I want us to make a small ball carriage for 12 mm miniature profile rails. People who build desktop printers, engravers and lab machines buy the rail and want a block that just slides on. Plan for 200,000 a year. It should cost us no more than €8 to make. We have machining and grinding in house and the usual outside firms for moulding, castings, pressings, springs, rubber, sintered parts, heat treatment and standard parts.

The rail is fixed: 12 wide, 8 high, with a groove each side for 2.381 mm balls, centred 6.4 mm from the middle and 2.5 mm below the rail's top. A 1 mm wide relief slot runs along each groove's bottom, to 4.5 mm from the middle. The customer's table sits 13 mm above the rail's foot, and we must leave 3 mm free under the block. The block is 27 mm wide, takes four M3 screws on 20 x 20 mm with 3.5 mm of full thread, and lines up by one side against a 4 mm shoulder whose corner radius can be 0.4 mm. Keep it under 52 mm long over everything and under 60 g running.

It has to stand 5 kN at rest, pressed down, lifted or from the side, or a 30 N m roll moment on its own. Running, think 1 kN at up to 1 m/s for 1,000 km, with strokes to 500 mm. No play you can feel and nothing for the customer to adjust. It should push along by hand with under 3 N. It works indoors and dry, 0 to 70 °C, among dust and fine chips, and gets oiled by syringe without coming off the rail. We sell it without a rail, so it must arrive with every ball in place and go on without tools or lost balls.

## Design

## What the rail and table already settle

I measure sideways from the rail's middle and down from the table face. The rail's top is 5 mm down, and the free gap leaves a body 10 mm high. Between the rail's side at 6 and the block's side at 13.5 there are 7.5 mm for a raceway, a return path and the steel around them. The rail also fixes the ball and its row, 6.4 out and 7.5 down.

A load of 5 kN gives 2.5 kN a row. The roll moment gives 30 N m / 12.8 mm = 2.34 kN a row, so the straight load governs.

## Choosing the layout

| Question | Taken | Alternative | Why it loses |
|---|---|---|---|
| Ball travel | Recirculating | Balls in a sliding cage | In 52 mm, 13 balls leave about 20 mm for the cage to move, so about 40 mm of stroke |
| Return path | Bore in the steel leg | Plastic channel outside it | With a 1 mm plastic wall the leg shrinks from 6.9 to 3.3 mm and bends far more |
| Holding balls off the rail | Wire along each row | Steel edges closed round the balls | Even 0.2 mm from the rail, they overlap a ball by under 0.02 mm a side |
| Body | Solid steel | Aluminium with steel raceways | Solid steel meets 60 g; inserts add parts and cost |
| Oil | Syringe hole | Felt reservoirs | Two 5 mm housings would make the block 55.8 mm long |

## How long a body 5 kN needs

The body is 32.4 mm long. At 2.41 mm pitch it has 13 or 14 balls under each raceway. The last 3 mm at each end are relieved by up to 0.03 mm, so that balls take load gradually. I therefore count only 11 full shares a side: 5000 / 22 / sin 45° = 321 N per ball. Hertz gives a contact patch of about 0.45 x 0.083 mm half-axes, so 1.5 x 321 / (π x 0.45 x 0.083) = 4.1 GPa. I hold it to 4.2 GPa.

A body 5 mm shorter has 9 shares and reaches about 4.4 GPa. One 5 mm longer adds about 7 g and more steel to pay for, for strength that the brief doesn't ask for.

## One row that carries both ways

Each side has a single row, so its raceway must take lift as well as pressure. It is a Gothic arch: two arcs of 1.286 mm radius, 54% of the ball's diameter, touching at 45°. A side load falls on one row but uses both its contacts, so the force per contact stays the same.

The channel is 13.2 mm wide, 0.6 clear of the rail each side. The flanks then run on to 78°. With the contact at 45° the patch ends near 67°, and the rest is room for it to climb as the legs spread under load.

A side load bends the roof hardest, as one leg takes it whole. Even taken about the table face, the moment is 5000 N x 7.5 mm = 37,500 N mm. The roof is 4 mm thick, so its section modulus is 32.4 x 4² / 6 = 86 mm³. That gives 434 MPa, plus at most 39 MPa of tension, against some 700 MPa for the steel's core.

The return bore is 2.6 mm, 0.22 wider than a ball, with 1.7 mm of steel toward the raceway and 1.6 mm outside. The M3 holes are flat-bottomed at 5.25 mm, which leaves 0.95 mm above the bore.

## Turning the balls round

An acetal cap at each end turns the balls at 2.1 mm radius. A one-piece turn would trap its mould core, so the inside of each turn is a separate half-spool pressed into the cap. At 1 m/s the balls run at 0.5 m/s, and each presses on the turn with only 0.054 g x 0.5² / 0.0021 m = 0.006 N. Plastic is enough.

Scoops of 1 mm radius reach into the rail's 1.19 mm grooves and lift the balls out. A tongue on each runs in the relief slot and lies on the wire, so there is no gap for a ball to catch.

Two oval pegs set the cap's height and one near the middle sets it sideways. At 70 °C the cap grows about 0.06 mm at the farther return bore. The mouths there are 2.9 mm across, 0.26 mm a side wider than a ball, so no ball meets a step.

Each circuit holds 32 balls with about 1 mm of free length.

## Keeping the balls without a rail

The wire is 0.5 mm thick and runs 4.9 mm out, 0.06 clear of the balls and 0.15 clear of the slot's floor. Its gap to the raceway's edge is 1.83 mm, so a 2.381 mm ball stays in. Pushed about 0.56 mm aside, it lets a ball through, which is how the block is filled.

Its hooked legs spring over the caps into grooves 0.04 mm tight. They are bent half a degree past square to keep it taut. For transport, a plastic dummy rail supports the balls; the customer butts it against the steel rail and slides the block across.

## Wiping and oiling

The caps stand 0.4 mm off the rail's sides and 0.7 mm off its top, which would let chips in. Rubber lips follow the rail's top, sides and grooves, 0.1 mm tight at the edge only. They are 0.26 mm thick and slant 30°, so they bend easily.

The shoulder may cover a side, so oil enters by a 2 mm hole in either end. A channel 1 mm wide and 0.5 deep, between cap and body, leads it to both turns.

## Pieces and processes

| Piece | Count | Material | Process | What it asks of the shape |
|---|---|---|---|---|
| Body | 1 | 20MnCr5 | Sawn from flat bar, milled, carburised, ground | One section all along; holes finished before hardening |
| End cap | 2 | Acetal | Injection moulded | Turns open to the body; draft; cored pockets |
| Return guide | 4 | Acetal | Injection moulded | Flat back, no undercut |
| Retaining wire | 2 | Spring steel 301 | Bent on a wire former | 0.8 mm bends, both wires alike |
| Seal plate | 2 | Stainless 304 | Progressive die | Webs wider than the 0.4 mm strip |
| End seal | 2 | NBR | Moulded on the plate | Bare plate under screws and round the oil hole |
| Dummy rail | 1 | PP | Injection moulded, two side slides | Cored pocket with draft |

The cost aim decides the body's steel: use is dry and oiled, so case-hardening steel replaces dearer hardened stainless. It also makes both caps one part. A cold-drawn U profile would save milling; that saving stays open.

Bought parts are 64 stainless 440C balls, one size lot to a block, and four M2 x 8 screws with dry thread lock. The balls come in 0.002 mm steps, so choosing the lot sets the play.

## Building it

1. Gauge the raceways and choose the balls.
2. Press two guides into each cap and put the caps on the body.
3. Spring the wires over the caps.
4. Add the seals, each already moulded on its plate, and tighten the screws to 0.06 N m.
5. Press 32 balls past each wire, moving the train on.
6. Oil, check drag and play, and slide in the dummy rail.

## Check against the brief

| Target | Verdict |
|---|---|
| Rail and table fit | Met: top at 13 mm, 3 mm gap, 27 wide, M3 on 20 x 20 with 3.5 full thread; the 0.5 chamfer clears the shoulder's radius |
| Under 52 mm long | Met: 45.8 over the screw heads |
| Under 60 g | Met: about 51 g without the dummy rail |
| 5 kN, 30 N m at rest | To be tested; 4.1 GPa at the raceway by calculation |
| 1 kN for 1,000 km at 1 m/s | To be tested; an estimated rating of 3.72 kN for 50 km gives 50 x 3.72³ = 2,570 km |
| 500 mm stroke | Met: only the rail's length limits it |
| No play | To be tested |
| Under 3 N push | To be tested; the lips should take about 0.3 N |
| 0 to 70 °C | To be tested |
| Dust and chips | Lips to be tested. Open below: nothing seals the underside, so it needs sealing strips along the rail, or you must agree that dirty machines get bellows |
| Syringe oiling on the rail | Met, from either end; under a table that overhangs the block it takes a long, thin needle |
| Arrives and fits with all balls | To be tested |
| 200,000 a year | To be tested; feeding 64 balls a block is the slow step |
| €8 | Not costed; steel grade, shared caps and moulded parts serve it |

Trade-offs I accept:

- Off any rail, the wire holds a row against shocks of an estimated 85 times gravity, or 27 times if its legs lose their preload. The block should go back on its dummy rail.
- There is no end stop; the machine must keep the block on its rail.
- Oil is due about every 100 km.
- Table screws must not reach the bottom of their holes.

design.py (build123d, millimetres) builds the pieces and their assembly, and ends with product, the parts list, where each made piece names the folder of its shop programs. Its other words: bodies: what moves as one, the first standing still; joins: how the copies of a body hold; joints: a tree, each at 0 in the pose drawn; holds_by: the pair that keeps a setting, or hand, or load; flexible: thin and springy; order: each copy with the way it comes from, and how far; show: about six seconds of the product at work; stands: false if it is held, hung or bolted down; mounted: what a wall, door or bench holds; comes_out: pulls right out; part_of: the larger machine; yearly: how many are made in a year; spec: the ratings, loads, sizes and flows of such a product; tolerances: datums, sizes and fits that matter, by piece.

FILE: design.py
from itertools import pairwise
from math import asin, cos, hypot, pi, radians, sin, tan

from build123d import *


# Mini rail 12, on which the block runs: 12 x 8, its foot 13 from the block's top
RAIL_W, RAIL_H, RAIL_FOOT, RAIL_CHAMFER = 12, 8, 13, 0.4
RAIL_TOP = RAIL_FOOT - RAIL_H
RELIEF_W, RELIEF_Y = 1, 4.5  # slot for the wire at the bottom of each groove

# Ball circuits. Play or preload is set by the balls' size lot, in steps of 0.002; they are drawn at nominal size
BALL_D, BALL_PITCH, BALLS = 2.381, 2.41, 32
ROW_Y, ROW_Z = 6.4, 7.5  # centre line of a loaded row
TURN_R, PATH_D = 2.1, 2.6  # turns and return bores
TURN_Y, RETURN_Y = ROW_Y + TURN_R, ROW_Y + 2 * TURN_R
ARCH_R, CONTACT = 0.54 * BALL_D, 45  # Gothic arch of the raceways
ARCH_SHIFT = ARCH_R - BALL_D / 2
RUN_IN_L, RUN_IN = 3, 0.03  # each end of a raceway is ground away so far, so that a ball takes its load gradually
FIRST_BALL = {1: -6.8, -1: -6.6}  # where each train begins, in pitches from the end of its raceway

# Body
BODY_L, BODY_W, BODY_H, BODY_CHAMFER = 32.4, 27, 10, 0.5
CHANNEL_W, CHANNEL_CHAMFER, FLOOR_Z, FLOOR_R = 13.2, 0.3, 4.3, 1  # its walls are the raceways' shoulders
MARK_Y, MARK_R, MARK_DEEP = 9.5, 0.5, 0.2  # groove that marks the datum side
HOLLOW_W, HOLLOW_DEEP = 13, 0.3  # relief between the two mounting pads
MOUNT_PITCH, MOUNT_D, MOUNT_DEEP = 20, 3, 3.5  # mini block 12 long top: 4 x M3 on 20 x 20
MOUNT_THREAD, MOUNT_DRILL = 0.5, 2.5  # pitch and tap drill, which is flat-bottomed to spare the return bore's wall
SCREW_Y, SCREW_Z = 7.3, 2.8
END_DEEP, END_DRILL = 3.2, 1.6  # M2 for the end screws
TAP_LEAD, TAP_ROOM = 2, 1.5  # pitches tapped past the full thread, and drilled past the tap
PEG_Y, PEG_Z, MID_PEG, PEG_DRILLED = 11.3, 3, (2.2, 1.9), 1.8  # holes that locate the caps
MOUTH_D, DRILL_POINT = 2.9, 140  # lead-in at return bores and raceways, and the drills' point angle

# End cap
CAP_T, CAP_W, CAP_Z, CAP_CHANNEL, CAP_CHAMFER, CAP_CORNER = 5, 26.6, 0.4, 12.8, 0.5, 1
DRAFT, ROOT_R = 0.6, 0.35  # of the caps; pockets and the dummy rail's ends take twice the draft
SCOOP_R, SCOOP_X, TONGUE_X = 1, 1.55, 1  # a tongue on each scoop reaches down to the wire, so that the balls land on the turn's wall
FLARE_D, FLARE_END, FLARE_L = 3, 2.2, 1  # lead-in where a turn meets its return bore
PEG_D, PEG_OVAL, PEG_L, PEG_LEAD = 1.5, 1, 1.2, 0.2  # oval pegs: the outer two set the height, the middle one the side
PILOT_Y, PILOT_Z, PILOT_D, PILOT_L, PILOT_HOLE = 8.8, 4.9, 1, 0.35, 1.1  # pilots that centre the seal's plate
SCREW_HOLE = 2.4
OIL_D, OIL_Z = 2, 2.5  # oil hole
OIL_W, OIL_DEEP, OIL_RING, OIL_PASS_Z = 1, 0.5, 3, 3.2  # oil channel in the inner face; it passes the middle peg
OIL_WELL, OIL_WELL_DEEP = 1.8, 1  # it also takes the return guide's gate mark
CORES, CORE_DEEP, CORE_R = [(3.6, 2.35, 3.2, 1.9), (10.9, 3.2, 2.6, 3)], 3.5, 0.5  # y, z, width, height
NICK_Y, NICK_W, NICK_L = 2.2, 0.2, 1.4  # two fine nicks in the channel's floor

# Return guide, pressed into its pocket; its root is level with the land between the body's two mouths
GUIDE_R, GUIDE_H, GUIDE_GRIP = 1.5, 3.4, 0.04

# Retaining wire: its legs and hooks are pressed into the caps' grooves, and the hooks draw it taut on the grooves' floors
WIRE_D, WIRE_Y, WIRE_BEND = 0.5, 4.9, 0.8
LEG_PRELOAD = 0.5  # degrees that each leg is bent past square
WIRE_SLOT, WIRE_DEEP, LEG_RELIEF = WIRE_D - 0.04, 0.7, 0.2  # the floor falls away under each leg, which springs to take up the length
HOOK_Y, HOOK_Z = 10.2, 5.7  # hooked ends under the seals, on legs long enough to spring over the caps
WIRE_X = BODY_L / 2 + CAP_T - WIRE_DEEP + WIRE_D / 2

# End seal and its plate
SEAL_T, SEAL_W, SEAL_Z, SEAL_END, SEAL_CORNER, SEAL_R = 1.2, 26.3, 0.5, 9.6, 1.5, 0.7
LIP_ROOT, LIP_TIP, LIP_T = 0.8, 1.5, 0.3  # the lip slants outward, past the seal's face
LIP_CLEAR, LIP_GRIP = 0.3, 0.1  # its root stands clear of the rail, and only its edge is moulded tighter
FLEX_Y, FLEX_R = 7.3, 0.4  # groove behind the lip
TAB_Y, TAB_W, TAB_TAPER = 4.6, 1.5, 2  # tabs that fill the rail's wire slots to 0.1 off the floor, and touch only with their outer edge
NOTCH_W, SEAT_D = 3.1, 3.7  # bare plate round the oil hole and under the screw heads
PIPS, PIP_H = [(11.1, 3, 1.3), (9.7, 5.8, 0.8)], 0.3  # y, z, diameter
PLATE_T, PLATE_RIM, PLATE_GAP, PLATE_BRIDGE, PLATE_R = 0.4, 0.8, 14.2, 4.3, 1.3
KEY_D, KEY_HEAD, KEY_H = 1, 1.5, 0.8  # the rubber runs through the primed plate and forms heads in the cap's pockets

# Cross-recess pan head screw JIS B 1111 M2 x 8, with a dry locking patch that can't run into the oil channel, tightened to 0.06 N m
SCREW_D, SCREW_PITCH, SCREW_L, HEAD_D, HEAD_H = 2, 0.4, 8, 3.5, 1.3
CROSS_L, CROSS_W, CROSS_DEEP, CROSS_SLOPE = 2.2, 0.5, 1, 55

# Dummy rail, as wide and high as the steel rail, so that the lips grip it
DUMMY_L, DUMMY_X, DUMMY_LEAD = 48.5, -20.6, 0.5
GROOVE_PLAY = 0.1  # round the balls
POCKET_L, POCKET_W, POCKET_R, POCKET_DRAFT = 44.5, 7.7, 1.3, 4
LEDGE_Z, WELL_W, WELL_Z = 9.3, 6, 7  # the pocket narrows between the grooves
EJECTOR_PITCH, EJECTOR_D, EJECTOR_DEEP = 36.5, 3, 0.15

SIDES = (1, -1)
FROM_FOOT = (Align.CENTER, Align.MIN)


def both(y, z):
    """A place on each side of the rail."""
    return [(side * y, z) for side in SIDES]


KEYS = [place for y, z, width, height in CORES for place in both(y, z)]
PEGS = [*both(PEG_Y, PEG_Z), MID_PEG]


def raceway():
    """Gothic arch on the +y side: two arcs that touch the ball at the contact angle."""
    with BuildSketch() as arch:
        with Locations((ROW_Y, ROW_Z)):
            with PolarLocations(ARCH_SHIFT, 1, 180 + CONTACT):
                Circle(ARCH_R)
            with PolarLocations(ARCH_SHIFT, 1, 180 - CONTACT):
                Circle(ARCH_R, mode=Mode.INTERSECT)
    return arch.sketch


def raceways():
    """Both raceways, each with a run-in at either end."""
    with BuildPart() as tracks:
        with BuildSketch(Plane.YZ):
            add(raceway())
        extrude(amount=BODY_L / 2 - RUN_IN_L)
        extrude(tracks.faces().sort_by(Axis.X)[-1], hypot(RUN_IN_L, RUN_IN), dir=(RUN_IN_L, RUN_IN, 0))
        mirror(about=Plane.YZ)
        mirror(about=Plane.XZ)
    return tracks.part


def point_length(d):
    return d / 2 / tan(radians(DRILL_POINT / 2))


def tap_depths(deep, pitch):
    """How deep the tap and the drill go for so much full thread."""
    return deep + TAP_LEAD * pitch, deep + (TAP_LEAD + TAP_ROOM) * pitch


def blind_hole(drill, point, tapped, drilled, thread=0):
    """A drilled hole along -z with its point, and its thread at the major diameter as far as the tap goes."""
    mouth = [(thread / 2, -tapped), (thread / 2, 0)] if thread else []
    with BuildPart() as hole:
        with BuildSketch(Plane.XZ):
            Polygon((0, 0), (0, -drilled - point), (drill / 2, -drilled), (drill / 2, -tapped), *mouth, align=None)
        revolve(axis=Axis.Z)
    return hole.part


def make_body():
    with BuildPart() as body:
        with BuildSketch(Plane.YZ) as section:
            Rectangle(BODY_W, BODY_H, align=FROM_FOOT)
            chamfer(section.vertices(), BODY_CHAMFER)
            with Locations((0, FLOOR_Z)):
                RectangleRounded(CHANNEL_W, BODY_H, FLOOR_R, align=FROM_FOOT, mode=Mode.SUBTRACT)
            chamfer(section.vertices().group_by(Axis.Y)[-1].sort_by_distance((0, 0))[:2], CHANNEL_CHAMFER)
            with Locations((0, HOLLOW_DEEP - BODY_H)):
                RectangleRounded(HOLLOW_W, BODY_H, FLOOR_R, align=FROM_FOOT, mode=Mode.SUBTRACT)
            with Locations((MARK_Y, BODY_H - MARK_DEEP)):
                Circle(MARK_R, align=FROM_FOOT, mode=Mode.SUBTRACT)
        extrude(amount=BODY_L / 2, both=True)
        add(raceways(), mode=Mode.SUBTRACT)
        for side in SIDES:
            with Locations(Plane((side * BODY_L / 2, 0, 0), x_dir=(0, side, 0), z_dir=(side, 0, 0))):
                with Locations(*both(RETURN_Y, ROW_Z)):
                    Hole(PATH_D / 2, BODY_L)
                with Locations(*both(RETURN_Y, ROW_Z), *both(ROW_Y, ROW_Z)):
                    Cone(0, MOUTH_D / 2, MOUTH_D / 2, align=(Align.CENTER, Align.CENTER, Align.MAX), mode=Mode.SUBTRACT)
                with Locations(*both(SCREW_Y, SCREW_Z)):
                    add(blind_hole(END_DRILL, point_length(END_DRILL), *tap_depths(END_DEEP, SCREW_PITCH), SCREW_D), mode=Mode.SUBTRACT)
                with Locations(*PEGS):
                    add(blind_hole(END_DRILL, point_length(END_DRILL), 0, PEG_DRILLED), mode=Mode.SUBTRACT)
        with Locations(Rotation(180, 0, 0)):
            with GridLocations(MOUNT_PITCH, MOUNT_PITCH, 2, 2):
                add(blind_hole(MOUNT_DRILL, 0, *tap_depths(MOUNT_DEEP, MOUNT_THREAD), MOUNT_D), mode=Mode.SUBTRACT)
    return body.part


def cap_hollows():
    """All that is sunk into the cap from the body's side: turns, guide pockets, oil channel and nicks."""
    well_z, feed_y = ROW_Z - GUIDE_H / 2 - OIL_WELL / 6, RETURN_Y - OIL_W / 4
    with BuildPart() as hollows:
        with BuildSketch(Plane((0, TURN_Y, ROW_Z), x_dir=(0, 1, 0), z_dir=(1, 0, 0))):
            with Locations((TURN_R, 0)):
                Circle(PATH_D / 2)
            Rectangle(TURN_R, PATH_D, align=(Align.MIN, Align.CENTER))
            Rectangle(GUIDE_R, GUIDE_H, align=(Align.MIN, Align.CENTER))
        revolve(axis=Axis((0, TURN_Y, 0), (0, 0, -1)), revolution_arc=180)
        with Locations(Plane.YZ * Pos(RETURN_Y, ROW_Z, FLARE_L / 2)):
            Cone(FLARE_D / 2, FLARE_END / 2, FLARE_L)
        with BuildSketch(Plane.YZ):
            for start, end in pairwise([(0, OIL_Z), (OIL_D / 2, OIL_PASS_Z), (SCREW_Y - OIL_RING, OIL_PASS_Z), (SCREW_Y, SCREW_Z),
                                        (TURN_Y, well_z), (feed_y, well_z), (feed_y, ROW_Z - OIL_W)]):
                SlotCenterPoint((Vector(start) + Vector(end)) / 2, end, OIL_W)
            with Locations((SCREW_Y, SCREW_Z)):
                Circle(OIL_RING / 2)
        extrude(amount=OIL_DEEP)
        with BuildSketch(Plane.YZ):
            with Locations((TURN_Y, well_z)):
                Circle(OIL_WELL / 2)
        extrude(amount=OIL_WELL_DEEP)
        with BuildSketch(Plane.YZ):
            with Locations((NICK_Y, FLOOR_Z)):
                Rectangle(NICK_W, 2 * NICK_W)
        extrude(amount=NICK_L)
        mirror(about=Plane.XZ)
    return hollows.part


def wire_path():
    """Centre line of the wire on the +y side."""
    end = [(WIRE_X, WIRE_Y, ROW_Z), (WIRE_X, HOOK_Y, ROW_Z), (WIRE_X, HOOK_Y, HOOK_Z)]
    with BuildLine() as path:
        FilletPolyline(*[(-x, y, z) for x, y, z in reversed(end)], *end, radius=WIRE_BEND)
    return path.wire()


def tongues():
    """The scoops' tongues, seen along the rail: they run in its wire slots and lie on the wires."""
    with BuildSketch() as pair:
        with Locations((WIRE_Y + WIRE_D / 2, ROW_Z)):
            Rectangle(SCOOP_R, WIRE_SLOT, align=(Align.MIN, Align.CENTER))
        mirror(about=Plane.YZ)
    return pair.sketch


def make_end_cap():
    """Its face on the body lies at x = 0; the seal and its plate likewise lie on the cap."""
    with BuildPart() as cap:
        with BuildSketch(Plane.YZ) as outline:
            with Locations((0, CAP_Z)):
                Rectangle(CAP_W, BODY_H - CAP_Z, align=FROM_FOOT)
            chamfer(outline.vertices().group_by(Axis.Y)[0], CAP_CORNER)
            with Locations((0, FLOOR_Z)):
                RectangleRounded(CAP_CHANNEL, BODY_H, FLOOR_R, align=FROM_FOOT, mode=Mode.SUBTRACT)
            chamfer(outline.vertices().group_by(Axis.Y)[-1], CAP_CHAMFER)
        extrude(amount=CAP_T)
        draft(cap.faces() - cap.faces().filter_by(Axis.X), Plane.YZ, DRAFT)
        with Locations(Plane.YZ.offset((SCOOP_X + CAP_T) / 2)):  # scoops, which reach into the rail's grooves
            with Locations(*both(ROW_Y, ROW_Z)):
                Cone(SCOOP_R, SCOOP_R - (CAP_T - SCOOP_X) * tan(radians(DRAFT)), CAP_T - SCOOP_X)
        with BuildSketch(Plane.YZ.offset(TONGUE_X)):
            add(tongues())
        extrude(amount=CAP_T - TONGUE_X)
        add(cap_hollows(), mode=Mode.SUBTRACT)
        with BuildSketch(Plane.YZ):  # locating pegs
            with Locations(*both(PEG_Y, PEG_Z)):
                Ellipse(PEG_OVAL / 2, PEG_D / 2)
            with Locations(MID_PEG):
                Ellipse(PEG_D / 2, PEG_OVAL / 2)
        extrude(amount=-PEG_L)
        chamfer(cap.edges().group_by(Axis.X)[0], PEG_LEAD)
        with BuildSketch(Plane.YZ):
            with Locations(*both(SCREW_Y, SCREW_Z)):
                Circle(SCREW_HOLE / 2)
            with Locations((0, OIL_Z)):
                Circle(OIL_D / 2)
        extrude(amount=CAP_T, mode=Mode.SUBTRACT)
        with BuildSketch(Plane.YZ.offset(CAP_T)):  # cored for even walls
            for y, z, width, height in CORES:
                with Locations(*both(y, z)):
                    RectangleRounded(width, height, CORE_R)
        extrude(amount=-CORE_DEEP, taper=2 * DRAFT, mode=Mode.SUBTRACT)
        fillet(cap.edges(Select.LAST).group_by(Axis.X)[0], ROOT_R)
        with BuildSketch(Plane.YZ.offset(CAP_T)):  # grooves for the wires' hooks
            with BuildLine():
                FilletPolyline((WIRE_Y, ROW_Z), (HOOK_Y, ROW_Z), (HOOK_Y, HOOK_Z), radius=WIRE_BEND)
                offset(amount=WIRE_SLOT / 2)
            make_face()
            mirror(about=Plane.YZ)
        extrude(amount=-WIRE_DEEP, mode=Mode.SUBTRACT)
        with BuildSketch(Plane.XY.offset(ROW_Z)):  # room for the wire's bend in each scoop, and for its leg to spring
            floor = CAP_T - WIRE_DEEP
            Polygon((CAP_T, WIRE_Y), (CAP_T, HOOK_Y - WIRE_BEND), (floor, HOOK_Y - WIRE_BEND), (floor - LEG_RELIEF, WIRE_Y + WIRE_BEND),
                    (floor - LEG_RELIEF - WIRE_BEND, WIRE_Y), align=None)
            mirror(about=Plane.XZ)
        extrude(amount=WIRE_SLOT / 2, both=True, mode=Mode.SUBTRACT)
        with BuildSketch(Plane.YZ.offset(CAP_T)):
            with Locations(*both(PILOT_Y, PILOT_Z)):
                Circle(PILOT_D / 2)
        extrude(amount=PILOT_L)
        chamfer(cap.edges().group_by(Axis.X)[-1], PEG_LEAD / 2)
    return cap.part


def make_return_guide():
    with BuildPart() as guide:
        with BuildSketch(Plane.YZ):
            Rectangle(GUIDE_R + GUIDE_GRIP / 2, GUIDE_H + GUIDE_GRIP, align=(Align.MIN, Align.CENTER))
            with Locations((TURN_R, 0)):
                Circle(MOUTH_D / 2, mode=Mode.SUBTRACT)
        revolve(axis=-Axis.Z, revolution_arc=180)
    return guide.part


def make_retaining_wire():
    path = wire_path()
    with BuildPart() as wire:
        with BuildSketch(Plane(path @ 0, z_dir=path % 0)):
            Circle(WIRE_D / 2)
        sweep(path=path)
    return wire.part


def rail_section(grow):
    """The mini rail 12, larger all round by so much; its grooves are plain arcs, and the wire's slots are added where needed"""
    with BuildSketch() as section:
        with Locations((0, RAIL_TOP - grow)):
            Rectangle(RAIL_W + 2 * grow, RAIL_H + 2 * grow, align=FROM_FOOT)
        chamfer(section.vertices(), RAIL_CHAMFER + grow / 2)
        with Locations(*both(ROW_Y, ROW_Z)):
            Circle(BALL_D / 2 - grow, mode=Mode.SUBTRACT)
    return section.sketch


def seal_outline(inset):
    """The seal's outside, drawn in by so much except along the block's top."""
    with BuildSketch() as outline:
        with Locations((0, SEAL_Z)):
            Rectangle(SEAL_W - 2 * inset, SEAL_END - SEAL_Z - inset, align=FROM_FOOT)
        chamfer(outline.vertices().group_by(Axis.Y)[0], SEAL_CORNER)
        fillet(outline.vertices().group_by(Axis.Y)[-1], SEAL_R)
    return outline.sketch


def plate_outline():
    with BuildSketch() as outline:
        add(seal_outline(PLATE_RIM))
        with Locations((0, PLATE_BRIDGE)):
            RectangleRounded(PLATE_GAP, BODY_H, PLATE_R, align=FROM_FOOT, mode=Mode.SUBTRACT)
        fillet(outline.vertices().group_by(Axis.Y)[-1].sort_by_distance((0, 0))[:2], SEAL_R)
    return outline.sketch


def make_seal_plate():
    with BuildPart() as plate:
        with BuildSketch(Plane.YZ):
            add(plate_outline())
            with Locations(*both(SCREW_Y, SCREW_Z)):
                Circle(SCREW_HOLE / 2, mode=Mode.SUBTRACT)
            with Locations((0, OIL_Z)):
                Circle(OIL_D / 2, mode=Mode.SUBTRACT)
            with Locations(*both(PILOT_Y, PILOT_Z)):
                Circle(PILOT_HOLE / 2, mode=Mode.SUBTRACT)
            with Locations(*KEYS):
                Circle(KEY_D / 2, mode=Mode.SUBTRACT)
        extrude(amount=PLATE_T)
    return plate.part


def make_end_seal():
    with BuildPart() as seal:
        with BuildSketch(Plane.YZ) as outline:
            add(seal_outline(0))
            fillet(outline.vertices().filter_by_position(Axis.Y, 0, RAIL_TOP), SEAL_R)
            add(rail_section(LIP_CLEAR), mode=Mode.SUBTRACT)
            SlotCenterPoint((0, 0), (0, OIL_Z), NOTCH_W, mode=Mode.SUBTRACT)
            with Locations(*both(SCREW_Y, SCREW_Z)):
                Circle(SEAT_D / 2, mode=Mode.SUBTRACT)
        extrude(amount=SEAL_T)
        with BuildSketch(Plane.YZ):  # the plate that it is moulded on
            add(plate_outline())
            with Locations(*KEYS):
                Circle(KEY_D / 2, mode=Mode.SUBTRACT)
        extrude(amount=PLATE_T, mode=Mode.SUBTRACT)
        with BuildSketch(Plane.YZ):
            with Locations(*KEYS):
                Circle(KEY_HEAD / 2)
        extrude(amount=-KEY_H)
        with BuildSketch(Plane.YZ.offset(SEAL_T)):
            for y, z, d in PIPS:
                with Locations(*both(y, z)):
                    Circle(d / 2)
        extrude(amount=PIP_H)
        fillet(seal.edges().group_by(Axis.X)[-1], 0.8 * PIP_H)
        with BuildSketch(Plane.YZ.offset(LIP_ROOT)):  # groove behind the lip
            with Locations((0, RAIL_TOP - LIP_CLEAR - LIP_T)):
                RectangleRounded(2 * FLEX_Y, RAIL_H, FLEX_R, align=FROM_FOOT)
        extrude(amount=SEAL_T, mode=Mode.SUBTRACT)
        for x, grow in (LIP_ROOT, LIP_CLEAR), (LIP_TIP, -LIP_GRIP):  # the lip
            with BuildSketch(Plane.YZ.offset(x)):
                add(rail_section(grow + LIP_T))
                add(rail_section(grow), mode=Mode.SUBTRACT)
                add(seal_outline(0), mode=Mode.INTERSECT)
        loft(ruled=True)
        with BuildSketch(Plane.YZ.offset(LIP_TIP)):
            with Locations(*both(TAB_Y + TAB_W / 2, ROW_Z)):
                SlotOverall(TAB_W, RELIEF_W)
        extrude(amount=-LIP_TIP, taper=TAB_TAPER)
    return seal.part


def dummy_side_view():
    """The dummy rail from the side: its ends have draft and a lead-in."""
    with BuildSketch(Plane.XZ) as view:
        with Locations((0, RAIL_FOOT)):
            Trapezoid(DUMMY_L, RAIL_H, 90 - 2 * DRAFT, rotation=180, align=FROM_FOOT)
        chamfer(view.vertices(), DUMMY_LEAD)
    return view.sketch


def make_dummy_rail():
    with BuildPart() as rail:
        with BuildSketch(Plane.YZ):
            add(rail_section(0))
            with Locations(*both(ROW_Y, ROW_Z)):
                Circle(BALL_D / 2 + GROOVE_PLAY, mode=Mode.SUBTRACT)
            for side in SIDES:
                SlotCenterPoint((side * ROW_Y, ROW_Z), (side * (RELIEF_Y + RELIEF_W / 2), ROW_Z), RELIEF_W, mode=Mode.SUBTRACT)
        extrude(amount=DUMMY_L / 2, both=True)
        extrude(dummy_side_view(), RAIL_W, both=True, mode=Mode.INTERSECT)
        with BuildSketch(Plane.XY.offset(RAIL_FOOT)):
            RectangleRounded(POCKET_L, POCKET_W, POCKET_R)
        extrude(amount=LEDGE_Z - RAIL_FOOT, taper=POCKET_DRAFT, mode=Mode.SUBTRACT)
        fillet(rail.edges(Select.LAST).group_by(Axis.Z)[0], ROOT_R)
        with BuildSketch(Plane.XY.offset(LEDGE_Z)):
            RectangleRounded(POCKET_L - POCKET_W + WELL_W, WELL_W, POCKET_R)
        extrude(amount=WELL_Z - LEDGE_Z, taper=2 * DRAFT, mode=Mode.SUBTRACT)
        fillet(rail.edges(Select.LAST).group_by(Axis.Z)[0], ROOT_R)
        with Locations((0, 0, WELL_Z)):
            with GridLocations(EJECTOR_PITCH, 0, 2, 1):
                Hole(EJECTOR_D / 2, EJECTOR_DEEP)
    return rail.part


def make_screw():
    with BuildPart() as screw:
        Cylinder(HEAD_D / 2, HEAD_H, align=(Align.CENTER, Align.CENTER, Align.MIN))
        fillet(screw.edges().sort_by(Axis.Z)[-1], HEAD_H / 2)
        Cylinder(SCREW_D / 2, SCREW_L, align=(Align.CENTER, Align.CENTER, Align.MAX))
        chamfer(screw.edges().sort_by(Axis.Z)[0], SCREW_PITCH / 2)
        for plane in Plane.XZ, Plane.YZ:
            with BuildSketch(plane):
                with Locations((0, HEAD_H)):
                    Trapezoid(CROSS_L, CROSS_DEEP, CROSS_SLOPE, rotation=180, align=FROM_FOOT)
            extrude(amount=CROSS_W / 2, both=True, mode=Mode.SUBTRACT)
    return screw.part


def make_ball():
    with BuildPart() as ball:
        Sphere(BALL_D / 2)
    return ball.part


STEP = 2 * asin(BALL_PITCH / 2 / TURN_R)  # the angle from ball to ball in a turn
TURN, RUN = pi / STEP, BODY_L / BALL_PITCH  # in ball pitches


def ball_centre(side, n):
    """A place on a circuit, n ball pitches on from the +x end of its raceway."""
    half, n = divmod(n % (2 * (TURN + RUN)), TURN + RUN)
    angle, way = min(n, TURN) * STEP, -1 if half else 1
    x = BODY_L / 2 + TURN_R * sin(angle) - max(n - TURN, 0) * BALL_PITCH
    return Vector(way * x, side * (TURN_Y - way * TURN_R * cos(angle)), ROW_Z)


trains = [(side, FIRST_BALL[side] + n) for side in SIDES for n in reversed(range(BALLS))]
ends = [Rotation(0, 0, angle) * Location((BODY_L / 2, 0, 0)) for angle in (180, 0)]

if __name__ == "__main__":
    cap, guide, wire, ball = make_end_cap(), make_return_guide(), make_retaining_wire(), make_ball()
    plate, seal, screw = make_seal_plate(), make_end_seal(), make_screw()
    assembly = Compound(children=[
        Location((0, 0, 0)) * make_body(),  # Body-1
        *[end * cap for end in ends],  # End cap
        *[end * Location((0, y, z)) * guide for end in ends for y, z in both(TURN_Y, ROW_Z)],  # Return guide
        *[Location(ball_centre(side, n)) * ball for side, n in trains],  # Ball
        *[Rotation(0, 0, angle) * wire for angle in (0, 180)],  # Retaining wire
        *[end * Location((CAP_T, 0, 0)) * plate for end in ends],  # Seal plate
        *[end * Location((CAP_T, 0, 0)) * seal for end in ends],  # End seal
        *[end * Location((CAP_T + PLATE_T, y, z), (0, 90, 0)) * screw for end in ends for y, z in both(SCREW_Y, SCREW_Z)],  # Screw
        Location((DUMMY_X, 0, 0)) * make_dummy_rail(),  # Dummy rail-1
    ])


def put(copies, way, travel):
    return {"put": copies, "from": way, "travel": travel}


def feed(side, n):
    """A ball's way in, from its place outward: it is pressed past the middle of the wire, and the next ones push it round the circuit."""
    bends = [start + k * TURN / 6 for start in (0, TURN + RUN) for k in range(7)]
    stations = sorted({n, FIRST_BALL[side], *(bend for bend in bends if bend < n)}, reverse=True)
    moves = [list(ball_centre(side, b) - ball_centre(side, a)) for a, b in pairwise(stations)]
    return [*moves, *([0, -side * BALL_D / 3 * cos(radians(a)), BALL_D / 3 * sin(radians(a))] for a in (15, 70)), [0, 0, BODY_H]]


OUT = (DUMMY_L + BODY_L) / 2 + CAP_T + LIP_TIP  # from the middle until the dummy rail has left the block, either way
STATIC_RATING = 5880  # newtons, shared by the two raceways
CONTACT_Y, CONTACT_Z = ROW_Y + BALL_D / 2 * cos(radians(CONTACT)), ROW_Z - BALL_D / 2 * sin(radians(CONTACT))

product = {
    "name": "Miniature linear guide carriage, size 12 long",
    "yearly": 200000,
    "part_of": "linear axis of a machine",
    "stands": False, "mounted": ["Body-1"],  # in use it is bolted to the machine's table by its four M3 threads
    "pieces": {
        "Body": {"folder": "body", "material": "case-hardening steel 20MnCr5", "finish": "ground steel", "inside": "dark grey steel"},  # the channel is dark from hardening, but its raceways are ground bright
        "End cap": {"folder": "end_cap", "material": "acetal (POM)", "finish": "black plastic"},
        "Return guide": {"folder": "return_guide", "material": "acetal (POM)", "finish": "black plastic"},
        "Retaining wire": {"folder": "retaining_wire", "material": "stainless spring steel 301", "finish": "stainless steel", "flexible": True},
        "Seal plate": {"folder": "seal_plate", "material": "stainless steel 304", "finish": "stainless steel"},
        "End seal": {"folder": "end_seal", "material": "rubber NBR", "finish": "black rubber"},
        "Dummy rail": {"folder": "dummy_rail", "material": "PP", "finish": "black plastic"},
        "Ball": {"bought": f"BALL {BALL_D}", "material": "stainless steel 440C", "finish": "stainless steel"},
        "Screw": {"bought": "cross-recess pan head screw JIS B 1111 M2 x 8, with thread lock", "material": "stainless steel 304", "finish": "stainless steel", "grams": 0.28,
                  "threads": [{"male": True, "d": SCREW_D, "pitch": SCREW_PITCH, "from": [0, 0, 0], "to": [0, 0, -SCREW_L]}]},
    },
    "bodies": {"block": ["Body-1"], "dummy rail": ["Dummy rail-1"]},
    "joins": [*[[f"End seal-{n}", f"Seal plate-{n}", "overmould"] for n in (1, 2)],
              *[[f"Return guide-{2 * n - k}", f"End cap-{n}", "press"] for n in (1, 2) for k in (0, 1)],
              *[[f"Retaining wire-{k}", f"End cap-{n}", "press"] for n in (1, 2) for k in (1, 2)]],
    "joints": [{"name": "travel", "type": "slide", "on": "block", "moves": "dummy rail", "at": [0, 0, ROW_Z], "axis": [1, 0, 0],
                "range": [-OUT - DUMMY_X, OUT - DUMMY_X], "comes_out": True,
                "holds_by": ["End seal-1", "Dummy rail-1"]}],  # the lips of whichever seals it lies in grip it
    "order": [
        *[{"group": f"cap {n}", "steps": [{"put": [f"End cap-{n}"]}, put([f"Return guide-{2 * n - 1}", f"Return guide-{2 * n}"], [way, 0, 0], CAP_T)]}
          for n, way in ((1, 1), (2, -1))],
        # each seal is moulded on its plate and comes as one part with it
        *[{"group": f"seal {n}", "steps": [{"put": [f"Seal plate-{n}"]}, put([f"End seal-{n}"], [way, 0, 0], CAP_T)]} for n, way in ((1, -1), (2, 1))],
        {"put": ["Body-1"]},
        put(["@cap 1"], [-1, 0, 0], CAP_T),
        put(["@cap 2"], [1, 0, 0], CAP_T),
        # the wires' legs spring over the caps and are pressed into their grooves
        {"put": ["Retaining wire-1"], "path": [[0, -WIRE_Y, 0], [0, 0, BODY_H]]},
        {"put": ["Retaining wire-2"], "path": [[0, WIRE_Y, 0], [0, 0, BODY_H]]},
        put(["@seal 1"], [-1, 0, 0], CAP_T),
        put(["@seal 2"], [1, 0, 0], CAP_T),
        put(["Screw-1", "Screw-2"], [-1, 0, 0], SCREW_L + 2),
        put(["Screw-3", "Screw-4"], [1, 0, 0], SCREW_L + 2),
        # the balls go into the closed block, behind the fitted wires
        *[{"put": [f"Ball-{k}"], "path": feed(side, n)} for k, (side, n) in enumerate(trains, 1)],
        put(["Dummy rail-1"], [-1, 0, 0], DUMMY_L),
    ],
    "show": [{"move": {"travel": -DUMMY_X}, "seconds": 1.5}, {"move": {"travel": -2 * DUMMY_X}, "seconds": 1.5},
             {"move": {"travel": -10}, "seconds": 2}, {"move": {"travel": 0}, "seconds": 1}],
    "spec": {"size": [None, BODY_W, RAIL_FOOT], "grams": 54, "celsius": [-10, 80],
             "mates": [["Body-1", "mini block 12"], ["Body-1", "mini block 12 long top"]],
             "loads": [{"on": "Body-1", "newtons": STATIC_RATING / 2 / sin(radians(CONTACT)), "at": [0, side * CONTACT_Y, CONTACT_Z],
                        "way": [0, side * cos(radians(CONTACT)), -sin(radians(CONTACT))]} for side in SIDES]},
    # datums: the mounting pads, the marked side and an end. Both raceways, each with its two flanks, are ground in one holding on the
    # first two, straight and parallel within 0.003; the balls' lot takes up what their span is off
    "tolerances": {"Body": {"general": "ISO 2768-fH", "datums": [[0, MOUNT_PITCH / 2, 0], [0, BODY_W / 2, BODY_H / 2], [BODY_L / 2, 0, HOLLOW_DEEP + 1]],
                            "features": [*[{"at": [0, y, z], "position": 0.012, "ra": 0.2} for y, z in both(CONTACT_Y, CONTACT_Z)],
                                         {"at": [0, -BODY_W / 2, BODY_H / 2], "place": 0.02, "ra": 0.8},
                                         *[{"at": [0, y, z], "size": "H9", "position": 0.08, "ra": 1.6} for y, z in both(RETURN_Y, ROW_Z)],
                                         *[{"at": [side * (BODY_L / 2 - PEG_L), side * y, z], "position": 0.08} for side in SIDES for y, z in PEGS]]}},
}
